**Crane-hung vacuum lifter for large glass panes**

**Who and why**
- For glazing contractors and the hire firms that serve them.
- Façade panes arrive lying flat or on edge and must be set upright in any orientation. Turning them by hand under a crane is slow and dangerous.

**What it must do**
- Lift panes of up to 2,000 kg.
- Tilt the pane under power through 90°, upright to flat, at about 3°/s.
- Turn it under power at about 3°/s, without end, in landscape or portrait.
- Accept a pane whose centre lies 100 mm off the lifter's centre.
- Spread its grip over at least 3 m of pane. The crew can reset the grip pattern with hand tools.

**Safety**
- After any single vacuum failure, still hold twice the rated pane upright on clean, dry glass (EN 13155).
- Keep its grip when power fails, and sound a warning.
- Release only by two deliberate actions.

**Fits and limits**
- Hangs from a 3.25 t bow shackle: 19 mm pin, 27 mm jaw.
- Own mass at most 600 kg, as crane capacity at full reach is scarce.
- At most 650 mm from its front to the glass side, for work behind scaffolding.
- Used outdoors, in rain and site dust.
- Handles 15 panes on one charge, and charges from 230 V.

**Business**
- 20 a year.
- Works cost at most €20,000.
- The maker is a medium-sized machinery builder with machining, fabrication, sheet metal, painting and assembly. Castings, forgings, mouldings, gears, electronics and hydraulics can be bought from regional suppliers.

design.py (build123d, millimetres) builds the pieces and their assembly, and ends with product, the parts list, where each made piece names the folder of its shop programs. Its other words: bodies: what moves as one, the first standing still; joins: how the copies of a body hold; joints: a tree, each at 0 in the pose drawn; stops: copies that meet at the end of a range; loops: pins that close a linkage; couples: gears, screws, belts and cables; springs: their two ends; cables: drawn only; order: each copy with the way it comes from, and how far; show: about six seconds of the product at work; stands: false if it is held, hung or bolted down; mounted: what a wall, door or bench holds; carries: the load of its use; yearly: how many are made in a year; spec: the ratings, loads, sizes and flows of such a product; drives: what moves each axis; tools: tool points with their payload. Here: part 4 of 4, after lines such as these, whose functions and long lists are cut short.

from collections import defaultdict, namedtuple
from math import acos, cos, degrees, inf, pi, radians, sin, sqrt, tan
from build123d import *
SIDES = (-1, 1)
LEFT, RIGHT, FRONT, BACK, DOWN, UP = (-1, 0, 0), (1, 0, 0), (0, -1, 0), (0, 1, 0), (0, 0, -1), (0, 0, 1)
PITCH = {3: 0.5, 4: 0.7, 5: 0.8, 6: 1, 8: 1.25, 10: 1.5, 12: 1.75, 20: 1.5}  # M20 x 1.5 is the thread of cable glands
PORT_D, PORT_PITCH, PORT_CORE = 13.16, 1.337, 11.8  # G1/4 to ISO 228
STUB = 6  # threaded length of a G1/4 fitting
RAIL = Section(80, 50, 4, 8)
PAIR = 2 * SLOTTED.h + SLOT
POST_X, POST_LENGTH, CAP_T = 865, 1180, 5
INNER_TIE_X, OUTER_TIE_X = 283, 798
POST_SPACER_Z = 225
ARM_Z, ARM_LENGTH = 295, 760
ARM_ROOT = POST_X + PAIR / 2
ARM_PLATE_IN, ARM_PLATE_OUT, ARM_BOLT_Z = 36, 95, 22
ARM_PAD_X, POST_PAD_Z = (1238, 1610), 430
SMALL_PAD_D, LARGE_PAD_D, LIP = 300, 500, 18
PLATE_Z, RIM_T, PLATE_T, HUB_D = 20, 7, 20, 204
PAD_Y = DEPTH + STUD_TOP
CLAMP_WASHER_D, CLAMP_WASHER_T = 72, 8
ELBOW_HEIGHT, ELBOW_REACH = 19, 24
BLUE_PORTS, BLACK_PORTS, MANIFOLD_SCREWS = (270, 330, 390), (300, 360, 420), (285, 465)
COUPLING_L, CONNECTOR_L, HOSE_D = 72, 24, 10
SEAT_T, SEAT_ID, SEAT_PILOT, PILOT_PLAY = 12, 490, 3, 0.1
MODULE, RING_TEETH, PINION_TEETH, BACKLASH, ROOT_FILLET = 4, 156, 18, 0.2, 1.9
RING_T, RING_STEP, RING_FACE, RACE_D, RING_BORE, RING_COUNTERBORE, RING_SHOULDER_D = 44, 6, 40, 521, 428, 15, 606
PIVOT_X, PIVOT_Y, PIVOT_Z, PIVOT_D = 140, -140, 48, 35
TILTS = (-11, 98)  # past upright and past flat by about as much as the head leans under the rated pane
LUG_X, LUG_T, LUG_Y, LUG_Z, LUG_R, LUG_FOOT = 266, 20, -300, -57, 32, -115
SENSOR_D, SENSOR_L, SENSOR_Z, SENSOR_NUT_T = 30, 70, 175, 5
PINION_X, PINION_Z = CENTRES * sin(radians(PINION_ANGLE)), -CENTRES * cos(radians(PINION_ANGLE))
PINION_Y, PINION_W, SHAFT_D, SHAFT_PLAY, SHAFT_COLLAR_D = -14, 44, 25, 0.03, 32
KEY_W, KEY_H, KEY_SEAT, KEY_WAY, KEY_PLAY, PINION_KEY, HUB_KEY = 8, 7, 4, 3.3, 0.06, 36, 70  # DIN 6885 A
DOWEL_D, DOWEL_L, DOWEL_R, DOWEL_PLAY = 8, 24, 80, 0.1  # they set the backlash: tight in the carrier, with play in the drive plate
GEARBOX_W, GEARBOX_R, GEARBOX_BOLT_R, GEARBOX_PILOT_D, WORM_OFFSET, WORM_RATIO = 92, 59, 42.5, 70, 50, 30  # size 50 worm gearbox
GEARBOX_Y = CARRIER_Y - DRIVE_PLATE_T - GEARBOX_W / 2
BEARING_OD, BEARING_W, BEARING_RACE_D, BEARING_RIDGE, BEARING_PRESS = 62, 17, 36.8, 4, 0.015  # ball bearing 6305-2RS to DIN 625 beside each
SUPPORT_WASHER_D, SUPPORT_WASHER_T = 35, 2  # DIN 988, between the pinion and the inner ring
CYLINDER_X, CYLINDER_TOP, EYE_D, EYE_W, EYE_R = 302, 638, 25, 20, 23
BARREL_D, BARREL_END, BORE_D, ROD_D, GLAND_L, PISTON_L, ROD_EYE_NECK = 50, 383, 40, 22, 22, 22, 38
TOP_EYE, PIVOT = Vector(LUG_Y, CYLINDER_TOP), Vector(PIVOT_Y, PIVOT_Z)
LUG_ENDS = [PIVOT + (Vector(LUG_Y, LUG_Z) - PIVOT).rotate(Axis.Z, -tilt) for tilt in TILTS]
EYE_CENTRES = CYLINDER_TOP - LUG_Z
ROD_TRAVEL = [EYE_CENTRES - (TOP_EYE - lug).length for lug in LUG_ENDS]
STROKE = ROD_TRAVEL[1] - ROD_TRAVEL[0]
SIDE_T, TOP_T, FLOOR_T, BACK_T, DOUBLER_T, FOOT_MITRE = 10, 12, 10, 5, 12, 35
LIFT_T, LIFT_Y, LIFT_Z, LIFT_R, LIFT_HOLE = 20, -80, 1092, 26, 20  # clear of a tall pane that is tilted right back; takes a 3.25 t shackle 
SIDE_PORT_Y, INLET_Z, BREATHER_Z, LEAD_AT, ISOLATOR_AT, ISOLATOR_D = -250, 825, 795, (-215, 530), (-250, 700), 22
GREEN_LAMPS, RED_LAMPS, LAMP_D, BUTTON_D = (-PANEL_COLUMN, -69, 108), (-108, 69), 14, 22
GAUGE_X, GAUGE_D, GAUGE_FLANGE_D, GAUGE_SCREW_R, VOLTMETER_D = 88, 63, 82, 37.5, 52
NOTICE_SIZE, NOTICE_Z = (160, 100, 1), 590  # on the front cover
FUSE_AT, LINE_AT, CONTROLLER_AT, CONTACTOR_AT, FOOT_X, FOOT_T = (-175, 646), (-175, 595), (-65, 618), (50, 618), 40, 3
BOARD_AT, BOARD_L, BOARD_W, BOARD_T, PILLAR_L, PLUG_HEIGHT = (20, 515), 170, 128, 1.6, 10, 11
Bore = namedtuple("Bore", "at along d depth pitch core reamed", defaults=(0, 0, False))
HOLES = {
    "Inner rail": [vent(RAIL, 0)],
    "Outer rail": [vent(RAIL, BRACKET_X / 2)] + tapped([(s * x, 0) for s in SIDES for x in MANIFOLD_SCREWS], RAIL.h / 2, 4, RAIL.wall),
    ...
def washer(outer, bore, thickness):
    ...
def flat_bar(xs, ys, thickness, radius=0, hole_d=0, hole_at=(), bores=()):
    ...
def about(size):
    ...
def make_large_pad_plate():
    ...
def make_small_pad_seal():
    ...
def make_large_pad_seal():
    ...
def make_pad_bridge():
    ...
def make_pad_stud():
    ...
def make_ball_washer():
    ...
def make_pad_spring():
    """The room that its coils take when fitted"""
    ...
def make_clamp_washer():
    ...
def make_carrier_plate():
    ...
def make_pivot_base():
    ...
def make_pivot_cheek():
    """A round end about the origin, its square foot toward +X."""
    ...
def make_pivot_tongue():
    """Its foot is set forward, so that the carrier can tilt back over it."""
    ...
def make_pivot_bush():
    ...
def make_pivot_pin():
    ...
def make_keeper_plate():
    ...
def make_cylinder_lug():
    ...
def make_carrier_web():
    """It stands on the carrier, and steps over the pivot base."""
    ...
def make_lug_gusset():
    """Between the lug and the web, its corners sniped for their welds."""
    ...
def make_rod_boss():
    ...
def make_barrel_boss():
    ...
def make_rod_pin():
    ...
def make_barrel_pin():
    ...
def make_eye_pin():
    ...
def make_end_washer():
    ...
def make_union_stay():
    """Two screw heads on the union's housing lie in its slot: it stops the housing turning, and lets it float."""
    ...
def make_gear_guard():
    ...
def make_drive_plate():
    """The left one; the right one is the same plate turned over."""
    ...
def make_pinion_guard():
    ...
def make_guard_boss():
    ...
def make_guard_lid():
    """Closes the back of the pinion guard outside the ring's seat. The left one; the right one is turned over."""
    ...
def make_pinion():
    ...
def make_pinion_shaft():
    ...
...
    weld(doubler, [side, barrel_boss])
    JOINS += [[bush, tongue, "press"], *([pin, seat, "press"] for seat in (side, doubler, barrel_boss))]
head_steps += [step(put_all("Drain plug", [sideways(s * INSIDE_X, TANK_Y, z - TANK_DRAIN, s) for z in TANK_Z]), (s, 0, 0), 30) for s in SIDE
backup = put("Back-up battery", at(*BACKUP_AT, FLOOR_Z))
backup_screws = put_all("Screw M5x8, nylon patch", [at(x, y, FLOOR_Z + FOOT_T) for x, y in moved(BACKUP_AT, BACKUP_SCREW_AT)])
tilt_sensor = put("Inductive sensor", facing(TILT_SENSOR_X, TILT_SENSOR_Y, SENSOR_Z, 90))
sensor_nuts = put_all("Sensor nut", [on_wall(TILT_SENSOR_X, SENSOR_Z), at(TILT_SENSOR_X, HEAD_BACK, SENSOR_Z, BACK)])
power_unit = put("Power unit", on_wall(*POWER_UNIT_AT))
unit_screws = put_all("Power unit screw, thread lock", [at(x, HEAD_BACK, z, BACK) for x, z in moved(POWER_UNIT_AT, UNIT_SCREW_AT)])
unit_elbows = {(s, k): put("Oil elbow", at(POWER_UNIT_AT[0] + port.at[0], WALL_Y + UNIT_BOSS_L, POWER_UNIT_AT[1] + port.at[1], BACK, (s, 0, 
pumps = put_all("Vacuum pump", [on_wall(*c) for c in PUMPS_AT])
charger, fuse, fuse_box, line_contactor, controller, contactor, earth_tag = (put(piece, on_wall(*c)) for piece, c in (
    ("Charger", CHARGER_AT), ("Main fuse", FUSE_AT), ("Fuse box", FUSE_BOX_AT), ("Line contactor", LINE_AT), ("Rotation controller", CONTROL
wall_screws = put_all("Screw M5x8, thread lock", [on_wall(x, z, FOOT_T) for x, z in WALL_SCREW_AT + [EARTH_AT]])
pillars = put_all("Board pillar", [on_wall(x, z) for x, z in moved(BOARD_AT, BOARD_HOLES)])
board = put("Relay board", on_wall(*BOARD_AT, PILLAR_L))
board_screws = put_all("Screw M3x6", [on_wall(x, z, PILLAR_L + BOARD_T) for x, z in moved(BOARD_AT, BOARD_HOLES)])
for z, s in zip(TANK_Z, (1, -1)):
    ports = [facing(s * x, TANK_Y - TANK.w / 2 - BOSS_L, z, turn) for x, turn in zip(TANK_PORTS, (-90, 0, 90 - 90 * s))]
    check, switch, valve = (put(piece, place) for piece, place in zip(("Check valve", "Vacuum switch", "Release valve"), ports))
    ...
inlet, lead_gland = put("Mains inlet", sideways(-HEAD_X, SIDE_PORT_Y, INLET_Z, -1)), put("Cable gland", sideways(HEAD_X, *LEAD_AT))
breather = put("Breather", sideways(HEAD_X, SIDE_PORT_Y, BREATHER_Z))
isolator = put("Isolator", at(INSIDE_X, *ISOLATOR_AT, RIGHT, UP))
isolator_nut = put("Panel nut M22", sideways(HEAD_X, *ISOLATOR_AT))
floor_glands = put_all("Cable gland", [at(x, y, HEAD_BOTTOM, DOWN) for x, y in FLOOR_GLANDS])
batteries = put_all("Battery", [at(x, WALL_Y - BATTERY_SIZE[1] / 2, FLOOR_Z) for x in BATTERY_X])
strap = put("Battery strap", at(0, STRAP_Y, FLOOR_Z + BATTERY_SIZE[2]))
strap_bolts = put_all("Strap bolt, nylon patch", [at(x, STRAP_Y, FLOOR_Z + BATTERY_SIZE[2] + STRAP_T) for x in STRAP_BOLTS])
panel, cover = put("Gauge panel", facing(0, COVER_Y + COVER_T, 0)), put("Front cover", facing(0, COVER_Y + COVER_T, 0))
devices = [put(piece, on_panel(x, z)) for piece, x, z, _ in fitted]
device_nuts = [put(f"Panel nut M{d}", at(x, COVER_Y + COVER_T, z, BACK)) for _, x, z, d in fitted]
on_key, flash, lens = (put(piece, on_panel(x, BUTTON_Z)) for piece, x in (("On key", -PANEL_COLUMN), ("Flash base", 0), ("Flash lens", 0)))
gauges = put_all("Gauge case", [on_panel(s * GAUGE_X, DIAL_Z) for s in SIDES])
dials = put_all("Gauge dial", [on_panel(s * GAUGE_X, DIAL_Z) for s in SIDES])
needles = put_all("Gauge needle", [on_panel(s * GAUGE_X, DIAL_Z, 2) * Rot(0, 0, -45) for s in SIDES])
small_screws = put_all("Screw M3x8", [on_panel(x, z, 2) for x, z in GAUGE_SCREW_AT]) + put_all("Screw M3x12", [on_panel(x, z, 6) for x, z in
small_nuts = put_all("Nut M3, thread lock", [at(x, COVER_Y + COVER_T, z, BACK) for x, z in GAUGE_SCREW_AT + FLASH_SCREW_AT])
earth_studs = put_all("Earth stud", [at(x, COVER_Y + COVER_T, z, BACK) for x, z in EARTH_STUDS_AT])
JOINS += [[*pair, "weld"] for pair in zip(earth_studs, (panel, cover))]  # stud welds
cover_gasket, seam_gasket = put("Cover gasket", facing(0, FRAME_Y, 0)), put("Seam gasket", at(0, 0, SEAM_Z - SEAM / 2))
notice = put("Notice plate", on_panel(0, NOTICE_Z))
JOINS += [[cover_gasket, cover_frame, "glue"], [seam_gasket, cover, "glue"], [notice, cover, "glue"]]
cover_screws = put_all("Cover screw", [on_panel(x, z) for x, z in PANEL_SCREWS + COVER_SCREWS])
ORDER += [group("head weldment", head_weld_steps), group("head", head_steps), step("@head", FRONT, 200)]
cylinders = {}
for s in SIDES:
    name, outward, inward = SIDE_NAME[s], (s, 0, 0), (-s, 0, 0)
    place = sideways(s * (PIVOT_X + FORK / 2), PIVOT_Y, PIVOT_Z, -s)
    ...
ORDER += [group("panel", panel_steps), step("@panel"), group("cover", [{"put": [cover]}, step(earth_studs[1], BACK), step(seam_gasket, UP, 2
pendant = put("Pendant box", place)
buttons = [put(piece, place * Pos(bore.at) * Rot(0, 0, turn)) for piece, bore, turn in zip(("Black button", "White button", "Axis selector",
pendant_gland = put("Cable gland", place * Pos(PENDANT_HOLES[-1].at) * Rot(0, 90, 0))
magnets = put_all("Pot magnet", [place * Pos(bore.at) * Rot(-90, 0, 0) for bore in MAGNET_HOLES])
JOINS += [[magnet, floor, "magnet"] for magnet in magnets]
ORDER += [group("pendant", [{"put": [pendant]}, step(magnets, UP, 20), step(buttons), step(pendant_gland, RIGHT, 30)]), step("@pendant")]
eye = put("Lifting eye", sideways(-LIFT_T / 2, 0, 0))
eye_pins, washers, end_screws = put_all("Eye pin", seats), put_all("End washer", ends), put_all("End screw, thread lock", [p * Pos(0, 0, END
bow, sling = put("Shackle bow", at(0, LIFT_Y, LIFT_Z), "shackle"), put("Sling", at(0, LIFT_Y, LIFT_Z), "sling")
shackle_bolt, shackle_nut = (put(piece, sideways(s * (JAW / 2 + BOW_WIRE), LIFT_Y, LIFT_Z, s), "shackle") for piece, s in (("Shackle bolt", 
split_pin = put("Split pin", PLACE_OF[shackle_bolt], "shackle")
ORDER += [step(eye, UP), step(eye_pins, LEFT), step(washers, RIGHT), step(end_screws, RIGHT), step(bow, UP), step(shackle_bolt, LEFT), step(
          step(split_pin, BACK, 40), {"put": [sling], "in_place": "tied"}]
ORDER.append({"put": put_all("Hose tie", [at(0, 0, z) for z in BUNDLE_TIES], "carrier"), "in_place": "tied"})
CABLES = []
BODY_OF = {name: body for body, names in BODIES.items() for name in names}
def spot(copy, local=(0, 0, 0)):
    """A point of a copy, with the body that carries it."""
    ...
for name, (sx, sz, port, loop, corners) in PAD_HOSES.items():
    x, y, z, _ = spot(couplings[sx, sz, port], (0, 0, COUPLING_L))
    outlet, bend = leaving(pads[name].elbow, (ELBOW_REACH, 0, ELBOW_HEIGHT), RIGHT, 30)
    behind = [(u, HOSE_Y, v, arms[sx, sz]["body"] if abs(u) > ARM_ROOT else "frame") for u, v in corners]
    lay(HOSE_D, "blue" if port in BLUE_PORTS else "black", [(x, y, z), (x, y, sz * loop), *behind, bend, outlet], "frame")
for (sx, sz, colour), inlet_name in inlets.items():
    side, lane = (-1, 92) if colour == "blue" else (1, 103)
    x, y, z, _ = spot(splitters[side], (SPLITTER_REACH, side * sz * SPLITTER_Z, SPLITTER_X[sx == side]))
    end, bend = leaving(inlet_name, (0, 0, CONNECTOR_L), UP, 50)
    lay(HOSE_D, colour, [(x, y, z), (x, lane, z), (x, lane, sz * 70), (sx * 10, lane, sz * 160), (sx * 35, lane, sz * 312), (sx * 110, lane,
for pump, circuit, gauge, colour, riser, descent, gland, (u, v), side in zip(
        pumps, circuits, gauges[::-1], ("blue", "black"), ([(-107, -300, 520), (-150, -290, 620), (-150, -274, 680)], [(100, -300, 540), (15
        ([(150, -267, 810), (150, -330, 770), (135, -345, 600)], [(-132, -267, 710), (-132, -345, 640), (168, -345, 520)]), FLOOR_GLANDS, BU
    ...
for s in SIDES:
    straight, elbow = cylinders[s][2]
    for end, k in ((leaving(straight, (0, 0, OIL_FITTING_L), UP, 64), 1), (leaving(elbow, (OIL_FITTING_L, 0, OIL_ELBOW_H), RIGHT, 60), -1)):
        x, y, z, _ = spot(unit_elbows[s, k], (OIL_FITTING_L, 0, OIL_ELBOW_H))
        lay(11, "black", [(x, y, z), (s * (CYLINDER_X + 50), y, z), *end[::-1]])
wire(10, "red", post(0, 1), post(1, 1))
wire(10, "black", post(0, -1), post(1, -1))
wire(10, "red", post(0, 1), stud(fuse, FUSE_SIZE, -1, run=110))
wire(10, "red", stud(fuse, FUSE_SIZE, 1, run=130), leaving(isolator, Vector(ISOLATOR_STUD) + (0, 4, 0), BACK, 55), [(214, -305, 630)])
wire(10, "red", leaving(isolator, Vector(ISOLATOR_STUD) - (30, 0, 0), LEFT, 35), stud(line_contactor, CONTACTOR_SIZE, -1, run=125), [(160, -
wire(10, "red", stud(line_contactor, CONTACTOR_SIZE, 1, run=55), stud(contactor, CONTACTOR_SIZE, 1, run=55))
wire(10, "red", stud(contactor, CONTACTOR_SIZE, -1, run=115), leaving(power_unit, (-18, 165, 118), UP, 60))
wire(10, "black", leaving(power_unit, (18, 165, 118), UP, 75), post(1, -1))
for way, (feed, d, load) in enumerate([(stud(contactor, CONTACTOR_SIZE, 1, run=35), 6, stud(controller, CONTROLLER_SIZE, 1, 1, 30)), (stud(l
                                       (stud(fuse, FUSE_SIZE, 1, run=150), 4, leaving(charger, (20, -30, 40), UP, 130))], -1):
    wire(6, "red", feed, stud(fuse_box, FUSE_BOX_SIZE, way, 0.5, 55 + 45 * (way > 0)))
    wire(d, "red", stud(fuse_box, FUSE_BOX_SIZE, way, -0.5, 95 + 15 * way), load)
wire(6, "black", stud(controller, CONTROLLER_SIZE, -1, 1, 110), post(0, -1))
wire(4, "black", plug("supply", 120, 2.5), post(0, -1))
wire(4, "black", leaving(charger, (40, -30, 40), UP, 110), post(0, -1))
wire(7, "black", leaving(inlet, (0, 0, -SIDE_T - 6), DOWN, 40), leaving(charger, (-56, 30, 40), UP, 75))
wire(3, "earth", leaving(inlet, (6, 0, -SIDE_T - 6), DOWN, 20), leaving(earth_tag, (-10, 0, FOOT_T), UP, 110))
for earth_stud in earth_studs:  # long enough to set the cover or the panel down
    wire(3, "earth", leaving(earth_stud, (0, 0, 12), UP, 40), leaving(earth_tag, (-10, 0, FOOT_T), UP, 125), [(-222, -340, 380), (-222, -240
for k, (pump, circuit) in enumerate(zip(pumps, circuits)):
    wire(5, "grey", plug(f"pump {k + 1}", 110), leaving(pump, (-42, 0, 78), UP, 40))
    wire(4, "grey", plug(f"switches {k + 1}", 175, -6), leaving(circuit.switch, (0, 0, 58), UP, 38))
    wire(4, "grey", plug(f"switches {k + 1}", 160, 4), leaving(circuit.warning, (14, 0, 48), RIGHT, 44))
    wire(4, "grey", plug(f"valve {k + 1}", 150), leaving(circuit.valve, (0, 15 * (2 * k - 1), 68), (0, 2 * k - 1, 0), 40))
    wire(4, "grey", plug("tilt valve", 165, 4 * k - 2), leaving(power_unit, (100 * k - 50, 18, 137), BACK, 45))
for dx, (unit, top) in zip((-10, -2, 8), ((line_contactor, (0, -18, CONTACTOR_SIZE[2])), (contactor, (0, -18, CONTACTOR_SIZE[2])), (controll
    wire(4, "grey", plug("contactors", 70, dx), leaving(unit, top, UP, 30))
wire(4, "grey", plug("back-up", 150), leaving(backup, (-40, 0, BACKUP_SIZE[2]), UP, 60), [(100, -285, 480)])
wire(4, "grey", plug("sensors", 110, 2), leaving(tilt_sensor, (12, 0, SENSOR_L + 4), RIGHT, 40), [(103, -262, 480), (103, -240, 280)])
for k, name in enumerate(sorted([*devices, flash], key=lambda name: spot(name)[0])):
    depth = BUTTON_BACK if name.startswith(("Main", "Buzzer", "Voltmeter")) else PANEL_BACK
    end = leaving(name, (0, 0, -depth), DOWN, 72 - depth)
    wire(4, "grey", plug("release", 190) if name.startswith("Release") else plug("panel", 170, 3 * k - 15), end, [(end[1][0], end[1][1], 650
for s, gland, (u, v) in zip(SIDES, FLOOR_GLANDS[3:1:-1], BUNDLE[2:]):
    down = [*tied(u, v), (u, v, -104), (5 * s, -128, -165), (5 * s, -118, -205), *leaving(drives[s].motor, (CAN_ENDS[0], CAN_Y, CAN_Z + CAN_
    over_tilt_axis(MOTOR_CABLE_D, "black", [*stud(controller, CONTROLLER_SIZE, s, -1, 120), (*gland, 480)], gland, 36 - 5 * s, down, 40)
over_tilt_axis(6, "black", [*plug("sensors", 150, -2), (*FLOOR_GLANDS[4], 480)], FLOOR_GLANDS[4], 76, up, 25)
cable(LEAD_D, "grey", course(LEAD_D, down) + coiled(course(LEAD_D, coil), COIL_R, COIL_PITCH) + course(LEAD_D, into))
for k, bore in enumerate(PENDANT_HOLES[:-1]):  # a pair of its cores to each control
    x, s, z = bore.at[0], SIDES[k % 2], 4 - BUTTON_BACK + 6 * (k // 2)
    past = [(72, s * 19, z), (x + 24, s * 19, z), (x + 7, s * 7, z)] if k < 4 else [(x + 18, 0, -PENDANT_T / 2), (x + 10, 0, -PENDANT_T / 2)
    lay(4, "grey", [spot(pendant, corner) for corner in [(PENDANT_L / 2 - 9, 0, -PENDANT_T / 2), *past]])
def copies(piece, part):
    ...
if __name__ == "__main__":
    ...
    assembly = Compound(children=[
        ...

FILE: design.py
        *copies("Large pad plate", make_large_pad_plate()),  # Large pad plate
        *copies("Small pad seal", make_small_pad_seal()),  # Small pad seal
        *copies("Large pad seal", make_large_pad_seal()),  # Large pad seal
        *copies("Pad bridge", make_pad_bridge()),  # Pad bridge
        *copies("Pad stud", make_pad_stud()),  # Pad stud
        *copies("Ball washer", make_ball_washer()),  # Ball washer
        *copies("Pad spring", make_pad_spring()),  # Pad spring
        *copies("Clamp washer", make_clamp_washer()),  # Clamp washer
        *copies("Carrier plate", make_carrier_plate()),  # Carrier plate
        *copies("Pivot base", make_pivot_base()),  # Pivot base
        *copies("Pivot cheek", make_pivot_cheek()),  # Pivot cheek
        *copies("Pivot tongue", make_pivot_tongue()),  # Pivot tongue
        *copies("Pivot bush", make_pivot_bush()),  # Pivot bush
        *copies("Pivot pin", make_pivot_pin()),  # Pivot pin
        *copies("Keeper plate", make_keeper_plate()),  # Keeper plate
        *copies("Cylinder lug", make_cylinder_lug()),  # Cylinder lug
        *copies("Carrier web", make_carrier_web()),  # Carrier web
        *copies("Lug gusset", make_lug_gusset()),  # Lug gusset
        *copies("Rod pin", make_rod_pin()),  # Rod pin
        *copies("Barrel pin", make_barrel_pin()),  # Barrel pin
        *copies("Rod boss", make_rod_boss()),  # Rod boss
        *copies("Barrel boss", make_barrel_boss()),  # Barrel boss
        *copies("End washer", make_end_washer()),  # End washer
        *copies("Union stay", make_union_stay()),  # Union stay
        *copies("Gear guard", make_gear_guard()),  # Gear guard
        *copies("Drive plate", make_drive_plate()),  # Drive plate
        *copies("Pinion guard", make_pinion_guard()),  # Pinion guard
        *copies("Guard boss", make_guard_boss()),  # Guard boss
        *copies("Guard lid", make_guard_lid()),  # Guard lid
        *copies("Pinion", make_pinion()),  # Pinion
        *copies("Pinion shaft", make_pinion_shaft()),  # Pinion shaft
        *copies("Bearing housing", make_bearing_housing()),  # Bearing housing
        *copies("Motor adapter", make_motor_adapter()),  # Motor adapter
        *copies("Left side plate", make_left_side_plate()),  # Left side plate
        *copies("Right side plate", make_right_side_plate()),  # Right side plate
        *copies("Side doubler", make_side_doubler()),  # Side doubler
        *copies("Top plate", make_top_plate()),  # Top plate
        *copies("Floor plate", make_floor_plate()),  # Floor plate
        *copies("Back plate", make_back_plate()),  # Back plate
        *copies("Cover frame", make_cover_frame()),  # Cover frame
        *copies("Foot beam", make_foot_beam()),  # Foot beam
        *copies("Vacuum tank", make_vacuum_tank()),  # Vacuum tank
        *copies("Tank cap", make_tank_cap()),  # Tank cap
        *copies("Tank boss", make_tank_boss()),  # Tank boss
        *copies("Roof rib", make_roof_rib()),  # Roof rib
        *copies("Eye cheek", make_eye_cheek()),  # Eye cheek
        *copies("Lifting eye", make_lifting_eye()),  # Lifting eye
        *copies("Eye pin", make_eye_pin()),  # Eye pin
        *copies("Front cover", make_front_cover()),  # Front cover
        *copies("Gauge panel", make_gauge_panel()),  # Gauge panel
        *copies("Cover gasket", make_cover_gasket()),  # Cover gasket
        *copies("Seam gasket", make_seam_gasket()),  # Seam gasket
        *copies("Battery cradle", make_battery_cradle()),  # Battery cradle

        *copies("Battery strap", make_battery_strap()),  # Battery strap
        *copies("Relay board", make_relay_board()),  # Relay board
        *copies("Slewing outer ring", make_slewing_outer_ring()),  # Slewing outer ring
        *copies("Slewing inner ring", make_slewing_inner_ring()),  # Slewing inner ring
        *copies("Bearing inner ring", make_bearing_inner_ring()),  # Bearing inner ring
        *copies("Bearing outer ring", make_bearing_outer_ring()),  # Bearing outer ring
        *copies("Gearbox case", make_gearbox_case()),  # Gearbox case
        *copies("Gearbox wheel", make_gearbox_wheel()),  # Gearbox wheel
        *copies("Gearbox worm", make_gearbox_worm()),  # Gearbox worm
        *copies("Shaft cover", make_shaft_cover()),  # Shaft cover
        *copies("Gear motor", make_gear_motor()),  # Gear motor
        *copies("Gear motor can", make_gear_motor_can()),  # Gear motor can
        *copies("Gear motor shaft", make_gear_motor_shaft()),  # Gear motor shaft
        *copies("Union spindle", make_union_spindle()),  # Union spindle
        *copies("Union housing", make_union_housing()),  # Union housing
        *copies("Cylinder barrel", make_cylinder_barrel()),  # Cylinder barrel
        *copies("Cylinder rod", make_cylinder_rod()),  # Cylinder rod
        *copies("Rod eye", make_rod_eye()),  # Rod eye
        *copies("Oil fitting", make_oil_fitting()),  # Oil fitting
        *copies("Oil elbow", make_oil_elbow()),  # Oil elbow
        *copies("Power unit", make_power_unit()),  # Power unit
        *copies("Push-in elbow", make_push_in_elbow()),  # Push-in elbow
        *copies("Push-in connector", make_push_in_connector()),  # Push-in connector
        *copies("Port plug", make_port_plug()),  # Port plug
        *copies("Drain plug", make_drain_plug()),  # Drain plug
        *copies("Quick coupling", make_quick_coupling()),  # Quick coupling
        *copies("Splitter", make_splitter()),  # Splitter
        *copies("Vacuum pump", make_vacuum_pump()),  # Vacuum pump
        *copies("Check valve", make_check_valve()),  # Check valve
        *copies("Vacuum switch", make_vacuum_switch()),  # Vacuum switch
        *copies("Warning switch", make_vacuum_switch()),  # Warning switch
        *copies("Release valve", make_release_valve()),  # Release valve
        *copies("Line filter", make_line_filter()),  # Line filter
        *copies("Gauge case", make_gauge_case()),  # Gauge case
        *copies("Gauge dial", make_gauge_dial()),  # Gauge dial
        *copies("Gauge needle", make_gauge_needle()),  # Gauge needle
        *copies("Main switch", make_main_switch()),  # Main switch
        *copies("On key", make_on_key()),  # On key
        *copies("Buzzer", make_buzzer()),  # Buzzer
        *copies("Voltmeter", make_voltmeter()),  # Voltmeter
        *copies("Flash base", make_flash_base()),  # Flash base
        *copies("Flash lens", make_flash_lens()),  # Flash lens
        *copies("Pendant box", make_pendant_box()),  # Pendant box
        *copies("Pot magnet", make_pot_magnet()),  # Pot magnet
        *copies("Breather", make_breather()),  # Breather
        *copies("Cable tie", make_cable_tie()),  # Cable tie
        *copies("Hose tie", make_hose_tie()),  # Hose tie
        *copies("Cable gland", make_cable_gland()),  # Cable gland
        *copies("Mains inlet", make_mains_inlet()),  # Mains inlet
        *copies("Isolator", make_isolator()),  # Isolator
        *copies("Battery", make_battery()),  # Battery
        *copies("Back-up battery", make_backup_battery()),  # Back-up battery
        *copies("Charger", make_charger()),  # Charger
        *copies("Main fuse", make_main_fuse()),  # Main fuse
        *copies("Fuse box", make_fuse_box()),  # Fuse box
        *copies("Earth stud", make_earth_stud()),  # Earth stud
        *copies("Grease nipple", make_grease_nipple()),  # Grease nipple
        *copies("Pump contactor", make_contactor()),  # Pump contactor
        *copies("Line contactor", make_contactor()),  # Line contactor
        *copies("Rotation controller", make_rotation_controller()),  # Rotation controller
        *copies("Inductive sensor", make_sensor()),  # Inductive sensor
        *copies("Sensor nut", nut(SENSOR_D, 36, SENSOR_NUT_T)),  # Sensor nut
        *copies("Board pillar", make_board_pillar()),  # Board pillar
        *copies("Shackle bow", make_shackle_bow()),  # Shackle bow
        *copies("Shackle bolt", make_shackle_bolt()),  # Shackle bolt
        *copies("Split pin", make_split_pin()),  # Split pin
        *copies("Sling", make_sling()),  # Sling
        *copies("Green lamp", make_lamp()),  # Green lamp
        *copies("Red lamp", make_lamp()),  # Red lamp
        *copies("Release button", make_small_button()),  # Release button
        *copies("Test button", make_small_button()),  # Test button
        *copies("Black button", make_push_button()),  # Black button
        *copies("White button", make_push_button()),  # White button
        *copies("Stop button", make_push_button()),  # Stop button
        *copies("Axis selector", make_selector()),  # Axis selector
        *copies("Grip selector", make_selector()),  # Grip selector
        *copies("Earth tag", washer(22, 5.3, FOOT_T)),  # Earth tag
        *copies("Notice plate", flat_bar(about(NOTICE_SIZE[0]), about(NOTICE_SIZE[1]), NOTICE_SIZE[2], 4)),  # Notice plate
        *copies("Panel nut M14", nut(LAMP_D, 17, 4)),  # Panel nut M14
        *copies("Panel nut M22", nut(BUTTON_D, 27, 6)),  # Panel nut M22
        *copies("Panel nut M52", nut(VOLTMETER_D, 60, 6)),  # Panel nut M52
        *copies("Nut M3, thread lock", nut(3, 5.5, 2.4)),  # Nut M3, thread lock
        *copies("Shackle nut", nut(SHACKLE_PIN_D, 28, 15)),  # Shackle nut
        *copies("Pinion key", parallel_key(PINION_KEY)),  # Pinion key
        *copies("Hub key", parallel_key(HUB_KEY)),  # Hub key
        *copies("Support washer", washer(SUPPORT_WASHER_D, SHAFT_D, SUPPORT_WASHER_T)),  # Support washer
        *copies("Washer M12", washer(24, 13, WASHER_T)),  # Washer M12
        *copies("Adapter nut", nut(5, 8, 6.2)),  # Adapter nut
        *copies("Drive dowel", plain_rod(DOWEL_D, DOWEL_L, UP)),  # Drive dowel
        *copies("Long pad bolt", make_screw("Long pad bolt")),  # Long pad bolt
        *copies("Short pad bolt", make_screw("Short pad bolt")),  # Short pad bolt
        *copies("Arm bolt", make_screw("Arm bolt")),  # Arm bolt
        *copies("Drive bolt", make_screw("Drive bolt")),  # Drive bolt
        *copies("Stud screw, thread lock", make_screw("Stud screw, thread lock")),  # Stud screw, thread lock
        *copies("Pad rod, thread lock", make_screw("Pad rod, thread lock")),  # Pad rod, thread lock
        *copies("Adapter screw", make_screw("Adapter screw")),  # Adapter screw
        *copies("Bridge screw", make_screw("Bridge screw")),  # Bridge screw
        *copies("Keeper screw, thread lock", make_screw("Keeper screw, thread lock")),  # Keeper screw, thread lock
        *copies("Strap bolt, nylon patch", make_screw("Strap bolt, nylon patch")),  # Strap bolt, nylon patch
        *copies("End screw, thread lock", make_screw("End screw, thread lock")),  # End screw, thread lock
        *copies("Power unit screw, thread lock", make_screw("Power unit screw, thread lock")),  # Power unit screw, thread lock
        *copies("Outer ring screw", make_screw("Outer ring screw")),  # Outer ring screw
        *copies("Inner ring screw", make_screw("Inner ring screw")),  # Inner ring screw
        *copies("Gearbox screw", make_screw("Gearbox screw")),  # Gearbox screw
        *copies("Motor screw, thread lock", make_screw("Motor screw, thread lock")),  # Motor screw, thread lock
        *copies("Manifold screw", make_screw("Manifold screw")),  # Manifold screw
        *copies("Screw M5x8, thread lock", make_screw("Screw M5x8, thread lock")),  # Screw M5x8, thread lock
        *copies("Screw M5x8, nylon patch", make_screw("Screw M5x8, nylon patch")),  # Screw M5x8, nylon patch
        *copies("Union screw, thread lock", make_screw("Union screw, thread lock")),  # Union screw, thread lock
        *copies("Screw M6x12", make_screw("Screw M6x12")),  # Screw M6x12
        *copies("Shaft cover screw, thread lock", make_screw("Shaft cover screw, thread lock")),  # Shaft cover screw, thread lock
        *copies("Cover screw", make_screw("Cover screw")),  # Cover screw
        *copies("Screw M3x6", make_screw("Screw M3x6")),  # Screw M3x6
        *copies("Screw M3x8", make_screw("Screw M3x8")),  # Screw M3x8
        *copies("Screw M3x12", make_screw("Screw M3x12")),  # Screw M3x12
    ])


# ---------------------------------------------------------------- pieces
def thread(male, d, pitch, start, end):
    return {"male": male, "d": d, "pitch": pitch, "from": list(start), "to": list(end)}


def threads_of(bores):
    return [thread(False, b.d, b.pitch, b.at, Vector(b.at) + Vector(b.along) * b.depth) for b in bores if b.pitch]


def stub(d=PORT_D, pitch=PORT_PITCH, length=STUB, start=0):
    return [thread(True, d, pitch, (0, 0, start), (0, 0, start - length))]


def made(material, finish, *names):
    return {name: {"folder": name.lower().replace(" ", "_"), "material": material, "finish": finish, "threads": threads_of(HOLES.get(name, []))} for name in names}


def bought(name, finish, material, grams, threads=()):
    return {"bought": name, "finish": finish, "material": material, "grams": grams, "threads": list(threads)}


def panel_nut(d, pitch, height, grams):
    return bought(f"panel nut M{d} x {pitch}", "black plastic", "PA6", grams, [thread(False, d, pitch, (0, 0, 0), (0, 0, height))])


YELLOW, S355, ALUMINIUM, STAINLESS = "#f0b000 paint", "structural steel S355", "aluminium 6061-T6", "stainless steel 304"
RING = f"slewing ring bearing, four-point ball, sealed, external gear module {MODULE}, {RING_TEETH} teeth"
GEARBOX = f"worm gearbox size 50, {WORM_RATIO}:1, input 63 B14, hollow shaft 25, 150 N m"
BEARING = f"deep-groove ball bearing 6305-2RS, {SHAFT_D} x {BEARING_OD} x {BEARING_W}"
GEAR_MOTOR = "DC worm gear motor 12 V 180 W, 8 N m at 130 rpm, with spring-applied brake, suppressed"
OIL_BAR, ROD_END_BAR = 220, 240
CAP_END_BAR = 250  # a thermal relief in each load-holding valve lets locked oil out to line A as it warms
UNION = "rotary union, two passages G1/4, for vacuum"
CYLINDER = (f"hydraulic cylinder {BORE_D}/{ROD_D} x {STROKE:.0f}, 250 bar, tested at 375, with PTFE-lined eye, "
            f"pilot-operated check valve 4:1 with thermal relief at {CAP_END_BAR} bar, overcentre valve on the rod end set to {ROD_END_BAR} bar, pilot pipes and throttles")
GAUGE, MAIN_SWITCH, FLASH = "vacuum gauge 63 mm, 0 to -100 kPa, front flange", "on and off double push button 22 mm, latching, 12 V 10 A", "flashing warning lamp LED 12 V 3 W"
SHACKLE = "bow shackle 3.25 t with bolt and nut, EN 13889"
LAMP_THREAD, BUTTON_THREAD = stub(LAMP_D, 1, 20), stub(BUTTON_D, 1.5, 12)

PIECES = {
    **made(S355, YELLOW, "Inner rail", "Outer rail", "Inner tie", "Outer tie", "Centre bar", "Brace", "Slot spacer", "Pad bracket", "Bracket cap", "Long sleeve", "Short sleeve", "Post tube", "End cap", "Ring seat",
           "Arm tube", "Arm plate", "Clamp plate", "Carrier plate", "Pivot base", "Pivot cheek", "Cylinder lug", "Carrier web", "Lug gusset", "Rod boss", "Gear guard", "Drive plate", "Pinion guard",
           "Left side plate", "Right side plate", "Side doubler", "Top plate", "Floor plate", "Back plate", "Cover frame", "Foot beam", "Pivot tongue", "Barrel boss", "Vacuum tank",
           "Tank cap", "Tank boss", "Guard boss", "Guard lid", "Roof rib", "Eye cheek", "Lifting eye", "Battery cradle"),
    **made(S355, "#6a2a10 paint", "Union stay"),
    **made(S355, "zinc steel", "Keeper plate", "End washer", "Clamp washer", "Battery strap"),
    **made(ALUMINIUM, "#24211e paint", "Small pad plate", "Large pad plate"),
    **made(ALUMINIUM, "black paint", "Pad bridge", "Manifold"),
    **made(ALUMINIUM, "aluminium", "Motor adapter"),
    **made("rubber NBR", "black rubber", "Small pad seal", "Large pad seal"),
    **made("foam", "black rubber", "Cover gasket", "Seam gasket"),
    **made("steel C45", "zinc steel", "Pad stud", "Ball washer"),
    **made("alloy steel 42CrMo4", "chrome", "Rod pin", "Barrel pin"),
    **made("alloy steel 42CrMo4", "zinc steel", "Eye pin"),
    **made("alloy steel 42CrMo4", "blackened steel", "Pivot pin", "Pinion shaft"),
    **made("case-hardening steel 16MnCr5", "blackened steel", "Pinion"),
    **made("phosphor bronze", "bronze", "Pivot bush"),
    **made(STAINLESS, "stainless steel", "Pad spring", "Front cover", "Gauge panel"),
    **made("FR4", "green plastic", "Relay board"),
    **made(S355, "zinc steel", "Bearing housing"),
    **{name: {"bought": f"{standard} M{d}x{length}", "finish": "zinc steel"} for name, (standard, d, length) in SCREWS.items()},
    "Washer M12": {"bought": "ISO7089 M12", "finish": "zinc steel"},
    "Adapter nut": {"bought": "ISO7040 M5", "finish": "zinc steel"},
    "Drive dowel": {"bought": f"ISO2338 {DOWEL_D}x{DOWEL_L}", "finish": "steel"},
    "Nut M3, thread lock": {"bought": "ISO4032 M3", "finish": "zinc steel"},
    "Bearing inner ring": bought(BEARING, "steel", "bearing steel 100Cr6", 85),
    "Bearing outer ring": bought(BEARING, "steel", "bearing steel 100Cr6", 145),
    "Support washer": bought(f"support washer DIN 988 S {SHAFT_D} x {SUPPORT_WASHER_D} x {SUPPORT_WASHER_T}", "steel", "spring steel", 7),
    "Pinion key": bought(f"parallel key DIN 6885 A 8 x 7 x {PINION_KEY}", "steel", "steel C45", 15),
    "Hub key": bought(f"parallel key DIN 6885 A 8 x 7 x {HUB_KEY}", "steel", "steel C45", 30),
    "Slewing outer ring": bought(RING, "blackened steel", "alloy steel 42CrMo4", 27000),
    "Slewing inner ring": bought(RING, "blackened steel", "alloy steel 42CrMo4", 22000, threads_of(INNER_RING_HOLES)),
    "Gearbox case": bought(GEARBOX, "#b4ad9c paint", "aluminium A380", 2200, threads_of(GEARBOX_HOLES)),
    "Gearbox wheel": bought(GEARBOX, "steel", "phosphor bronze", 900),
    "Gearbox worm": bought(GEARBOX, "steel", "case-hardening steel 16MnCr5", 400),
    "Shaft cover": bought("shaft cover for a size 50 worm gearbox", "black plastic", "PA6", 60),
    "Gear motor": bought(GEAR_MOTOR, "aluminium", "aluminium A380", 800),
    "Gear motor can": bought(GEAR_MOTOR, "#85878a paint", "steel DC01", 1600),
    "Gear motor shaft": bought(GEAR_MOTOR, "steel", "steel C45", 85),
    "Union spindle": bought(UNION, "steel", STAINLESS, 800, threads_of(UNION_BASE_HOLES)),
    "Union housing": bought(UNION, "brass", "brass CW617N", 900, threads_of(UNION_HOLES)),
    "Cylinder barrel": bought(CYLINDER, YELLOW, S355, 4100, threads_of(BARREL_HOLES)),
    "Cylinder rod": bought(CYLINDER, "chrome", "steel C45", 1200, stub(ROD_THREAD.d, ROD_THREAD.pitch, ROD_THREAD.depth - 2, ROD_EYE_NECK - EYE_CENTRES)),
    "Rod eye": bought("hydraulic rod end M16 x 1.5, PTFE-lined bearing 25", YELLOW, "steel C45", 330, threads_of([ROD_THREAD])),
    "Oil fitting": bought("hydraulic hose fitting G1/4, DN 6, crimped", "zinc steel", "steel C45", 80, stub()),
    "Oil elbow": bought("hydraulic hose elbow G1/4, adjustable, DN 6, crimped", "zinc steel", "steel C45", 110, stub()),
    "Power unit": bought(f"hydraulic power unit 12 V 800 W, {OIL_BAR} bar, 1.3 l/min, with tank, relief valve and 4/3 solenoid valve (A and B to tank at rest)",
                         "dark grey paint", "aluminium A356", 9500, threads_of([*POWER_UNIT_HOLES, *UNIT_PORTS.values()])),
    "Push-in elbow": bought("push-in swivel elbow G1/4 for 10 mm hose", "nickel", "brass CW617N", 35, stub()),
    "Push-in connector": bought("push-in connector G1/4 for 10 mm hose", "nickel", "brass CW617N", 22, stub()),
    "Port plug": bought("blanking plug G1/4", "nickel", "brass CW617N", 15, stub()),
    "Drain plug": bought("screw plug DIN 908 G1/4 with seal", "nickel", "brass CW617N", 14, stub()),
    "Quick coupling": bought("self-closing quick coupling G1/4 with plug for 10 mm hose", "nickel", "brass CW617N", 95, stub()),
    "Splitter": bought("push-in distributor G1/4 to four 10 mm hoses", "black plastic", "PBT-GF30", 55, stub()),
    "Vacuum pump": bought("diaphragm vacuum pump 12 V 50 W, 35 l/min, -85 kPa, on rubber mounts", "dark grey paint", "aluminium A380", 1500),
    "Check valve": bought("check valve G1/4 with push-in elbow", "nickel", "brass CW617N", 70, stub()),
    "Vacuum switch": bought("vacuum switch G1/4, changeover 12 V 5 A, -75 to -80 kPa", "aluminium", "aluminium A380", 130, stub()),
    "Warning switch": bought("vacuum switch G1/4, changeover 12 V 5 A, -70 to -72 kPa", "aluminium", "aluminium A380", 130, stub()),
    "Release valve": bought("3/2 solenoid valve G1/4, 12 V 8 W, open when unpowered", "black plastic", "brass CW617N", 320, stub() + threads_of([VALVE_PORT])),
    "Line filter": bought("vacuum filter G1/4 with water bowl, drain cock and push-in tee", "clear", "PA6", 160, stub() + threads_of([FILTER_PORT])),
    "Gauge case": bought(GAUGE, "chrome", STAINLESS, 170),
    "Gauge dial": bought(GAUGE, "white paint", "aluminium 5052-H32", 10),
    "Gauge needle": bought(GAUGE, "black paint", "aluminium 5052-H32", 1),
    "Green lamp": bought("panel lamp LED green 12 V 0.2 W, 14 mm", "#1c8a3a plastic", "PC", 8, LAMP_THREAD),
    "Red lamp": bought("panel lamp LED red 12 V 0.2 W, 14 mm", "#e02a1a plastic", "PC", 8, LAMP_THREAD),
    "Release button": bought("push button yellow 14 mm, two poles, 12 V 3 A", "#f4e01a plastic", "PC", 10, LAMP_THREAD),
    "Test button": bought("push button steel 14 mm, 12 V 3 A", "stainless steel", STAINLESS, 15, LAMP_THREAD),
    "Main switch": bought(MAIN_SWITCH, "#8e1414 plastic", "PC", 45, BUTTON_THREAD),
    "On key": bought(MAIN_SWITCH, "#3cc04a plastic", "PC", 3),
    "Buzzer": bought("panel buzzer 12 V 0.3 W, 22 mm", "#2a2a2a plastic", "PC", 35, BUTTON_THREAD),
    "Voltmeter": bought("panel voltmeter 12 V, 52 mm", "black plastic", "PC", 90, stub(VOLTMETER_D, 1.5, 20)),
    "Flash base": bought(FLASH, "black plastic", "PC", 50),
    "Flash lens": bought(FLASH, "#e4e8ea plastic", "PC", 20),
    "Panel nut M14": panel_nut(LAMP_D, 1, 4, 1),
    "Panel nut M22": panel_nut(BUTTON_D, 1.5, 6, 2),
    "Panel nut M52": panel_nut(VOLTMETER_D, 1.5, 6, 6),
    "Pendant box": bought("pendant enclosure for five 22 mm controls, IP65", "#4a4a4c plastic", "PC", 320, threads_of(PENDANT_HOLES + MAGNET_HOLES)),
    "Pot magnet": bought("neodymium pot magnet 16 mm with M4 stud, 95 N", "nickel", "mild steel S235", 7, stub(4, PITCH[4], 8)),
    "Breather": bought("enclosure breather vent M20 x 1.5, IP66", "stainless steel", STAINLESS, 45, stub(20, PITCH[20], 9)),
    "Cable tie": bought("cable tie 300 x 4.8", "white plastic", "PA6", 2),
    "Hose tie": bought("cable tie 140 x 4.8", "white plastic", "PA6", 1),
    "Black button": bought("push button black 22 mm, 12 V 6 A", "black plastic", "PC", 35, BUTTON_THREAD),
    "White button": bought("push button white 22 mm, 12 V 6 A", "white plastic", "PC", 35, BUTTON_THREAD),
    "Stop button": bought("emergency stop button red 22 mm, latching, 12 V 6 A", "#e01414 plastic", "PC", 40, BUTTON_THREAD),
    "Axis selector": bought("selector switch black 22 mm, two poles, 12 V 6 A", "black plastic", "PC", 40, BUTTON_THREAD),
    "Grip selector": bought("selector switch orange 22 mm, sprung to the middle, two make contacts and one break, 12 V 6 A", "#f06a14 plastic", "PC", 40, BUTTON_THREAD),
    "Cable gland": bought("cable gland M20 x 1.5", "nickel", "brass CW617N", 35, stub(20, PITCH[20], 9)),
    "Inductive sensor": bought("inductive sensor M30 x 1.5, 12 V, PNP with a make and a break output, range adjustable to 40 mm, IP67", "nickel", "brass CW617N", 160, stub(SENSOR_D, 1.5, SENSOR_L - 12, SENSOR_L)),
    "Sensor nut": bought("lock nut M30 x 1.5", "nickel", "brass CW617N", 17, [thread(False, SENSOR_D, 1.5, (0, 0, 0), (0, 0, SENSOR_NUT_T))]),
    "Mains inlet": bought("mains inlet 230 V 10 A with earth and cap, M20, IP67", "black plastic", "PA6 V0", 60, stub(20, PITCH[20], SIDE_T + 6)),
    "Isolator": bought("battery isolator switch 12 V 150 A with key", "zinc steel", "zinc", 260, stub(ISOLATOR_D, 1.5, ISOLATOR_NECK, ISOLATOR_NECK)),
    "Battery": bought("sealed lead-acid battery 12 V 33 Ah", "dark grey plastic", "ABS", 10200),
    "Back-up battery": bought("sealed lead-acid battery 12 V 0.8 Ah in its holder", "dark grey plastic", "ABS", 400),
    "Charger": bought("battery charger 230 V to 12 V 10 A, 150 W, fused", "#2a5a9a paint", "aluminium 6063-T6", 800),
    "Main fuse": bought("fuse 150 A 32 V in its holder", "black plastic", "PA6-GF30 V0", 90),
    "Fuse box": bought("fuse box 32 V, three separate ways: 40 A, 20 A and 15 A", "black plastic", "PA6-GF30 V0", 110),
    "Earth stud": bought("weld stud M5 x 12 with ring terminal and nut", "stainless steel", STAINLESS, 3),
    "Grease nipple": bought("grease nipple DIN 71412 A, M6", "zinc steel", "free-cutting steel 11SMnPb30", 3, stub(6, PITCH[6], 5.5)),
    "Pump contactor": bought("DC contactor 12 V 150 A, coil 8 W", "black plastic", "PA6-GF30 V0", 380),
    "Line contactor": bought("DC contactor 12 V 150 A, coil 8 W", "black plastic", "PA6-GF30 V0", 380),
    "Rotation controller": bought("DC motor controller 12 V, two reversing channels limited to 18 A, with ramps, brake outputs and two motor plugs", "black plastic", "PA6-GF30 V0", 450),
    "Earth tag": bought("ring terminal M5 with toothed washer", "brass", "brass C260", 5),
    "Notice plate": bought("notice plate 160 x 100 x 1, self-adhesive, printed: Dry the glass and the pads just before gripping, or wait", "white paint", "aluminium 5052-H32", 43),
    "Board pillar": bought("spacer pillar M3 x 10, male and female", "nickel", "brass C360", 2, stub(3, PITCH[3], BACK_T) + threads_of([Bore((0, 0, PILLAR_L), DOWN, 3, 7, PITCH[3])])),
    "Shackle bow": bought(SHACKLE, "zinc steel", "alloy steel 42CrMo4", 520),
    "Shackle bolt": bought(SHACKLE, YELLOW, "alloy steel 42CrMo4", 230, stub(SHACKLE_PIN_D, 2.5, 24, -JAW - 2 * BOW_WIRE)),
    "Shackle nut": bought(SHACKLE, YELLOW, "steel C45", 45, [thread(False, SHACKLE_PIN_D, 2.5, (0, 0, 0), (0, 0, 15))]),
    "Split pin": {**bought("split pin ISO 1234, 4 x 32", "stainless steel", STAINLESS, 3), "set": True},
    "Sling": bought("HMPE round sling 4 t (3.2 t choked), ISO 18264, in a wear sleeve", "#74345a fabric", "fabric", 650),
}

# ---------------------------------------------------------------- joints
JOINTS = [
    {"name": "swivel", "type": "hinge", "on": "sling", "moves": "shackle", "at": point(0, LIFT_Y, LIFT_Z + BOW_Z + BOW_R), "axis": UP, "range": [-90, 90], "flexes": sling, "holds_by": "hand"},
    {"name": "swing", "type": "hinge", "on": "shackle", "moves": "head", "at": point(0, LIFT_Y, LIFT_Z), "axis": RIGHT, "range": [-75, 75], "holds_by": "load"},
    {"name": "tilt", "type": "hinge", "on": "head", "moves": "carrier", "at": point(0, PIVOT_Y, PIVOT_Z), "axis": LEFT, "range": list(TILTS)},
    {"name": "rotation", "type": "hinge", "on": "carrier", "moves": "frame", "at": point(0, -SEAT_T - RING_T / 2, 0), "axis": BACK},
]
LOOPS, COUPLES, STOPS = [], [], []

for s in SIDES:
    name, drive, top_eye = SIDE_NAME[s], drives[s], point(s * CYLINDER_X, LUG_Y, CYLINDER_TOP)
    JOINTS += [
        {"name": f"{name} barrel", "type": "hinge", "on": "head", "moves": f"{name} barrel", "at": top_eye, "axis": RIGHT, "range": [-4, 12]},
        {"name": f"{name} stroke", "type": "slide", "on": f"{name} barrel", "moves": f"{name} rod", "at": top_eye, "axis": UP, "range": ROD_TRAVEL},
        {"name": f"{name} pinion", "type": "hinge", "on": "carrier", "moves": f"{name} pinion", "at": point(s * PINION_X, GEARBOX_Y, PINION_Z), "axis": BACK},
        {"name": f"{name} worm", "type": "hinge", "on": "carrier", "moves": f"{name} worm", "at": list(PLACE_OF[drive.worm].position), "axis": axis_of(PLACE_OF[drive.worm])},
    ]
    LOOPS.append({"between": [f"{name} rod", "carrier"], "at": point(s * CYLINDER_X, LUG_Y, LUG_Z), "axis": RIGHT})
    COUPLES += [{"follows": f"{name} pinion", "drive": "rotation", "ratio": -RING_TEETH / PINION_TEETH, "between": [drive.pinion, outer_ring]},
                {"follows": f"{name} worm", "drive": f"{name} pinion", "ratio": s * WORM_RATIO, "between": [drive.worm, drive.wheel], "unit": True}]


def setting(body, on, where, axis, ends, clamp, **more):
    """A slide that is set by hand and clamped; ends are (travel, the two copies that meet there)."""
    JOINTS.append({"name": body, "type": "slide", "on": on, "moves": body, "at": where, "axis": axis, "range": [travel for travel, _ in ends], "holds_by": clamp, **more})
    STOPS.extend({"joint": body, "at": travel, "between": pair} for travel, pair in ends)


BOLT_R = 6
for (sx, sz), arm in arms.items():
    quarter, (tubes, spacers, caps) = arm["body"].removesuffix(" arm"), posts[sx]
    outer, inner, on_post, large = *(pads[f"{quarter} {kind} pad"] for kind in ("outer", "inner", "post")), pads[f"outer {SIDE_NAME[sx]} large pad"]
    gap, post_travel = abs(outer.x - inner.x) - SMALL_PAD_D, POST_LENGTH / 2 - BOLT_R - POST_PAD_Z
    setting(on_post.body, "frame", point(on_post.x, MIDDLE, on_post.z), (0, 0, sz),
            [(sqrt((SMALL_PAD_D + LARGE_PAD_D) ** 2 / 4 - (POST_X - OUTER_TIE_X) ** 2) - POST_PAD_Z, [on_post.seal, large.seal]), (post_travel, [on_post.bolt, caps[sz > 0]])], [on_post.washer, tubes[0]])
    setting(arm["body"], "frame", point(sx * POST_X, MIDDLE, sz * ARM_Z), (0, 0, sz),
            [(POST_SPACER_Z + RAIL.h / 2 + BOLT_R + ARM_BOLT_Z - ARM_Z, [arm["bolts"][0], spacers[1 + sz]]), (POST_PAD_Z + post_travel - CLAMP_WASHER_D / 2 - ARM_Z - PAIR / 2, [arm["plate"], on_post.washer])],
            [arm["plate"], tubes[1]], after={on_post.body: post_travel})
    setting(outer.body, arm["body"], point(outer.x, MIDDLE, outer.z), (sx, 0, 0),
            [(-gap, [outer.seal, inner.seal]), (ARM_ROOT + ARM_LENGTH - BOLT_R - abs(outer.x), [outer.bolt, arm["cap"]])], [outer.washer, arm["tubes"][0]])
    setting(inner.body, arm["body"], point(inner.x, MIDDLE, inner.z), (sx, 0, 0),
            [(POST_X + sqrt(SMALL_PAD_D**2 - (POST_PAD_Z - ARM_Z) ** 2) - abs(inner.x), [inner.seal, on_post.seal]), (gap, [inner.seal, outer.seal])], [inner.washer, arm["tubes"][0]])

# Each circuit alone, at the warning's -70 kPa, draws 72 kN: 2.2 times the rated load upright, on clean dry glass with a friction of 0.6.
# The pane's centre may lie 100 mm from the rotation axis.
PAYLOAD, MOTOR_NM, MOTOR_RPM, MOTOR_AMPS, LIMIT_AMPS = 2000, 8, 130, 15, 18
TILT_LEVER = (LUG_ENDS[0] - PIVOT).cross((LUG_ENDS[0] - TOP_EYE).normalized()).length  # with the pane upright, where it asks most
TILT_NM = 2 * pi * BORE_D**2 / 4 * OIL_BAR / 10 * TILT_LEVER / 1000 * 0.95  # less the friction of the seals
ROTATION_RATIO = WORM_RATIO * RING_TEETH / PINION_TEETH
ROTATION_NM = 2 * MOTOR_NM * ROTATION_RATIO * 0.5  # half is lost in the worm and the mesh


def flow(start, end):
    return {"of": "air", "bar": 0.7, "bore": 6, "in": point(*spot(*start)[:3]), "out": point(*spot(*end)[:3])}


FLOWS = [flow((pad.elbow, (0, 0, 2 - PLATE_T)), (pad.elbow, (ELBOW_REACH - 2, 0, ELBOW_HEIGHT))) for pad in (pads["upper middle pad"], pads["outer left large pad"])]
FLOWS += [flow((couplings[1, 1, ports[-1]], (0, 0, COUPLING_L - 2)), (inlets[1, 1, colour], (0, 0, CONNECTOR_L - 2))) for colour, ports in (("blue", BLUE_PORTS), ("black", BLACK_PORTS))]

product = {
    "name": "Crane-hung vacuum lifter for glass, 2000 kg",
    "yearly": 20,
    "pieces": PIECES,
    "bodies": dict(BODIES),
    "joins": JOINS,
    "joints": JOINTS,
    "stops": STOPS,
    "loops": LOOPS,
    "couples": COUPLES,
    "springs": SPRINGS,
    # Each axis has a left and a right drive: the left one is named, and the ratings are those of both
    # The brakes are the cylinders' load-holding valves and the gear motors' own. The controller's current limit keeps each gearbox to 144 N m
    "drives": [
        {"joint": "tilt", "by": list(cylinders[-1][:2]), "rated": round(TILT_NM), "peak": round(TILT_NM), "speed": 3, "brake": True},
        {"joint": "rotation", "by": [drives[-1].motor, drives[-1].motor_shaft], "rated": round(ROTATION_NM), "peak": round(ROTATION_NM * LIMIT_AMPS / MOTOR_AMPS), "speed": MOTOR_RPM * 6 / ROTATION_RATIO, "brake": True},
    ],
    "tools": [{"on": centre_bar, "at": point(0, PAD_Y, 0), "payload_kg": PAYLOAD}],
    # Rails:
    #   230 V, 1 A: mains inlet to the charger. Its earth goes to the stud on the back plate, and from there by a strap each to the cover and the panel.
    #   12 V, 150 A: two batteries in parallel, main fuse, isolator. It feeds the relay board's fuse, and the line contactor, whose coil the stop button breaks.
    #     Behind that lie the pump contactor (oil pump, 100 A, 35 mm2) and the rotation controller's fuse.
    #   12 V, 40 A: the rotation controller, its two gear motors (15 A each, limited to 18 A, 2 x 2.5 mm2) and their brakes (0.5 A, two more cores).
    #   12 V, 15 A: the charger, on the batteries' side of the isolator.
    #   12 V, 20 A: the relay board, which parts it into the four rails below.
    #   12 V, 7.5 A, twice: one vacuum circuit each. The tank's switch runs the pump (4.2 A) through K1 or K2. The main switch sets K3 and K4, which stay in while
    #     their circuit grips.
    #   12 V, 5 A: the panel, the two inductive sensors, and K8 and K9, which switch the tilt valve's solenoids (1.5 A) and the pump contactor's coil.
    #   12 V, 3 A: the pendant. Its motion buttons lie behind the stop button. Rotation and back tilt return through K10, which either sensor holds in:
    #     the level sensor by its make output (J13.2) while it sees a rail, the tilt sensor by its break output (J13.5) until it sees the carrier.
    #     Each release valve (0.7 A) is fed through its own poles of the grip selector and of the release button, which must be held together;
    #     K5 or K6 then keeps it open until the selector is turned to grip.
    #   12 V, 2 A: the back-up battery. It keeps up the warning switches on the pads' side, which light the lamps and sound buzzer and flash; K7 sounds these if the supply fails.
    # No axis has an encoder: the operator watches the pane.
    "cables": CABLES,
    "order": ORDER,
    "show": [{"move": {"tilt": TILTS[1], "swing": TILTS[1] - 90}, "seconds": 2}, {"move": {"rotation": 180, "swing": TILTS[1] - 90}, "seconds": 2.5}, {"move": {"tilt": TILTS[0], "swing": TILTS[0]}, "seconds": 2}],
    "carries": [{"on": [name for name in BODY_OF if " pad plate" in name], "newtons": round(9.81 * PAYLOAD)}],
    "stands": False,
    "mounted": [sling],
    "spec": {"grams": 534000, "size": [2 * ARM_PAD_X[1] + SMALL_PAD_D, None, None], "volts": 12, "watts": 800, "use": "outdoor", "flows": FLOWS},
}
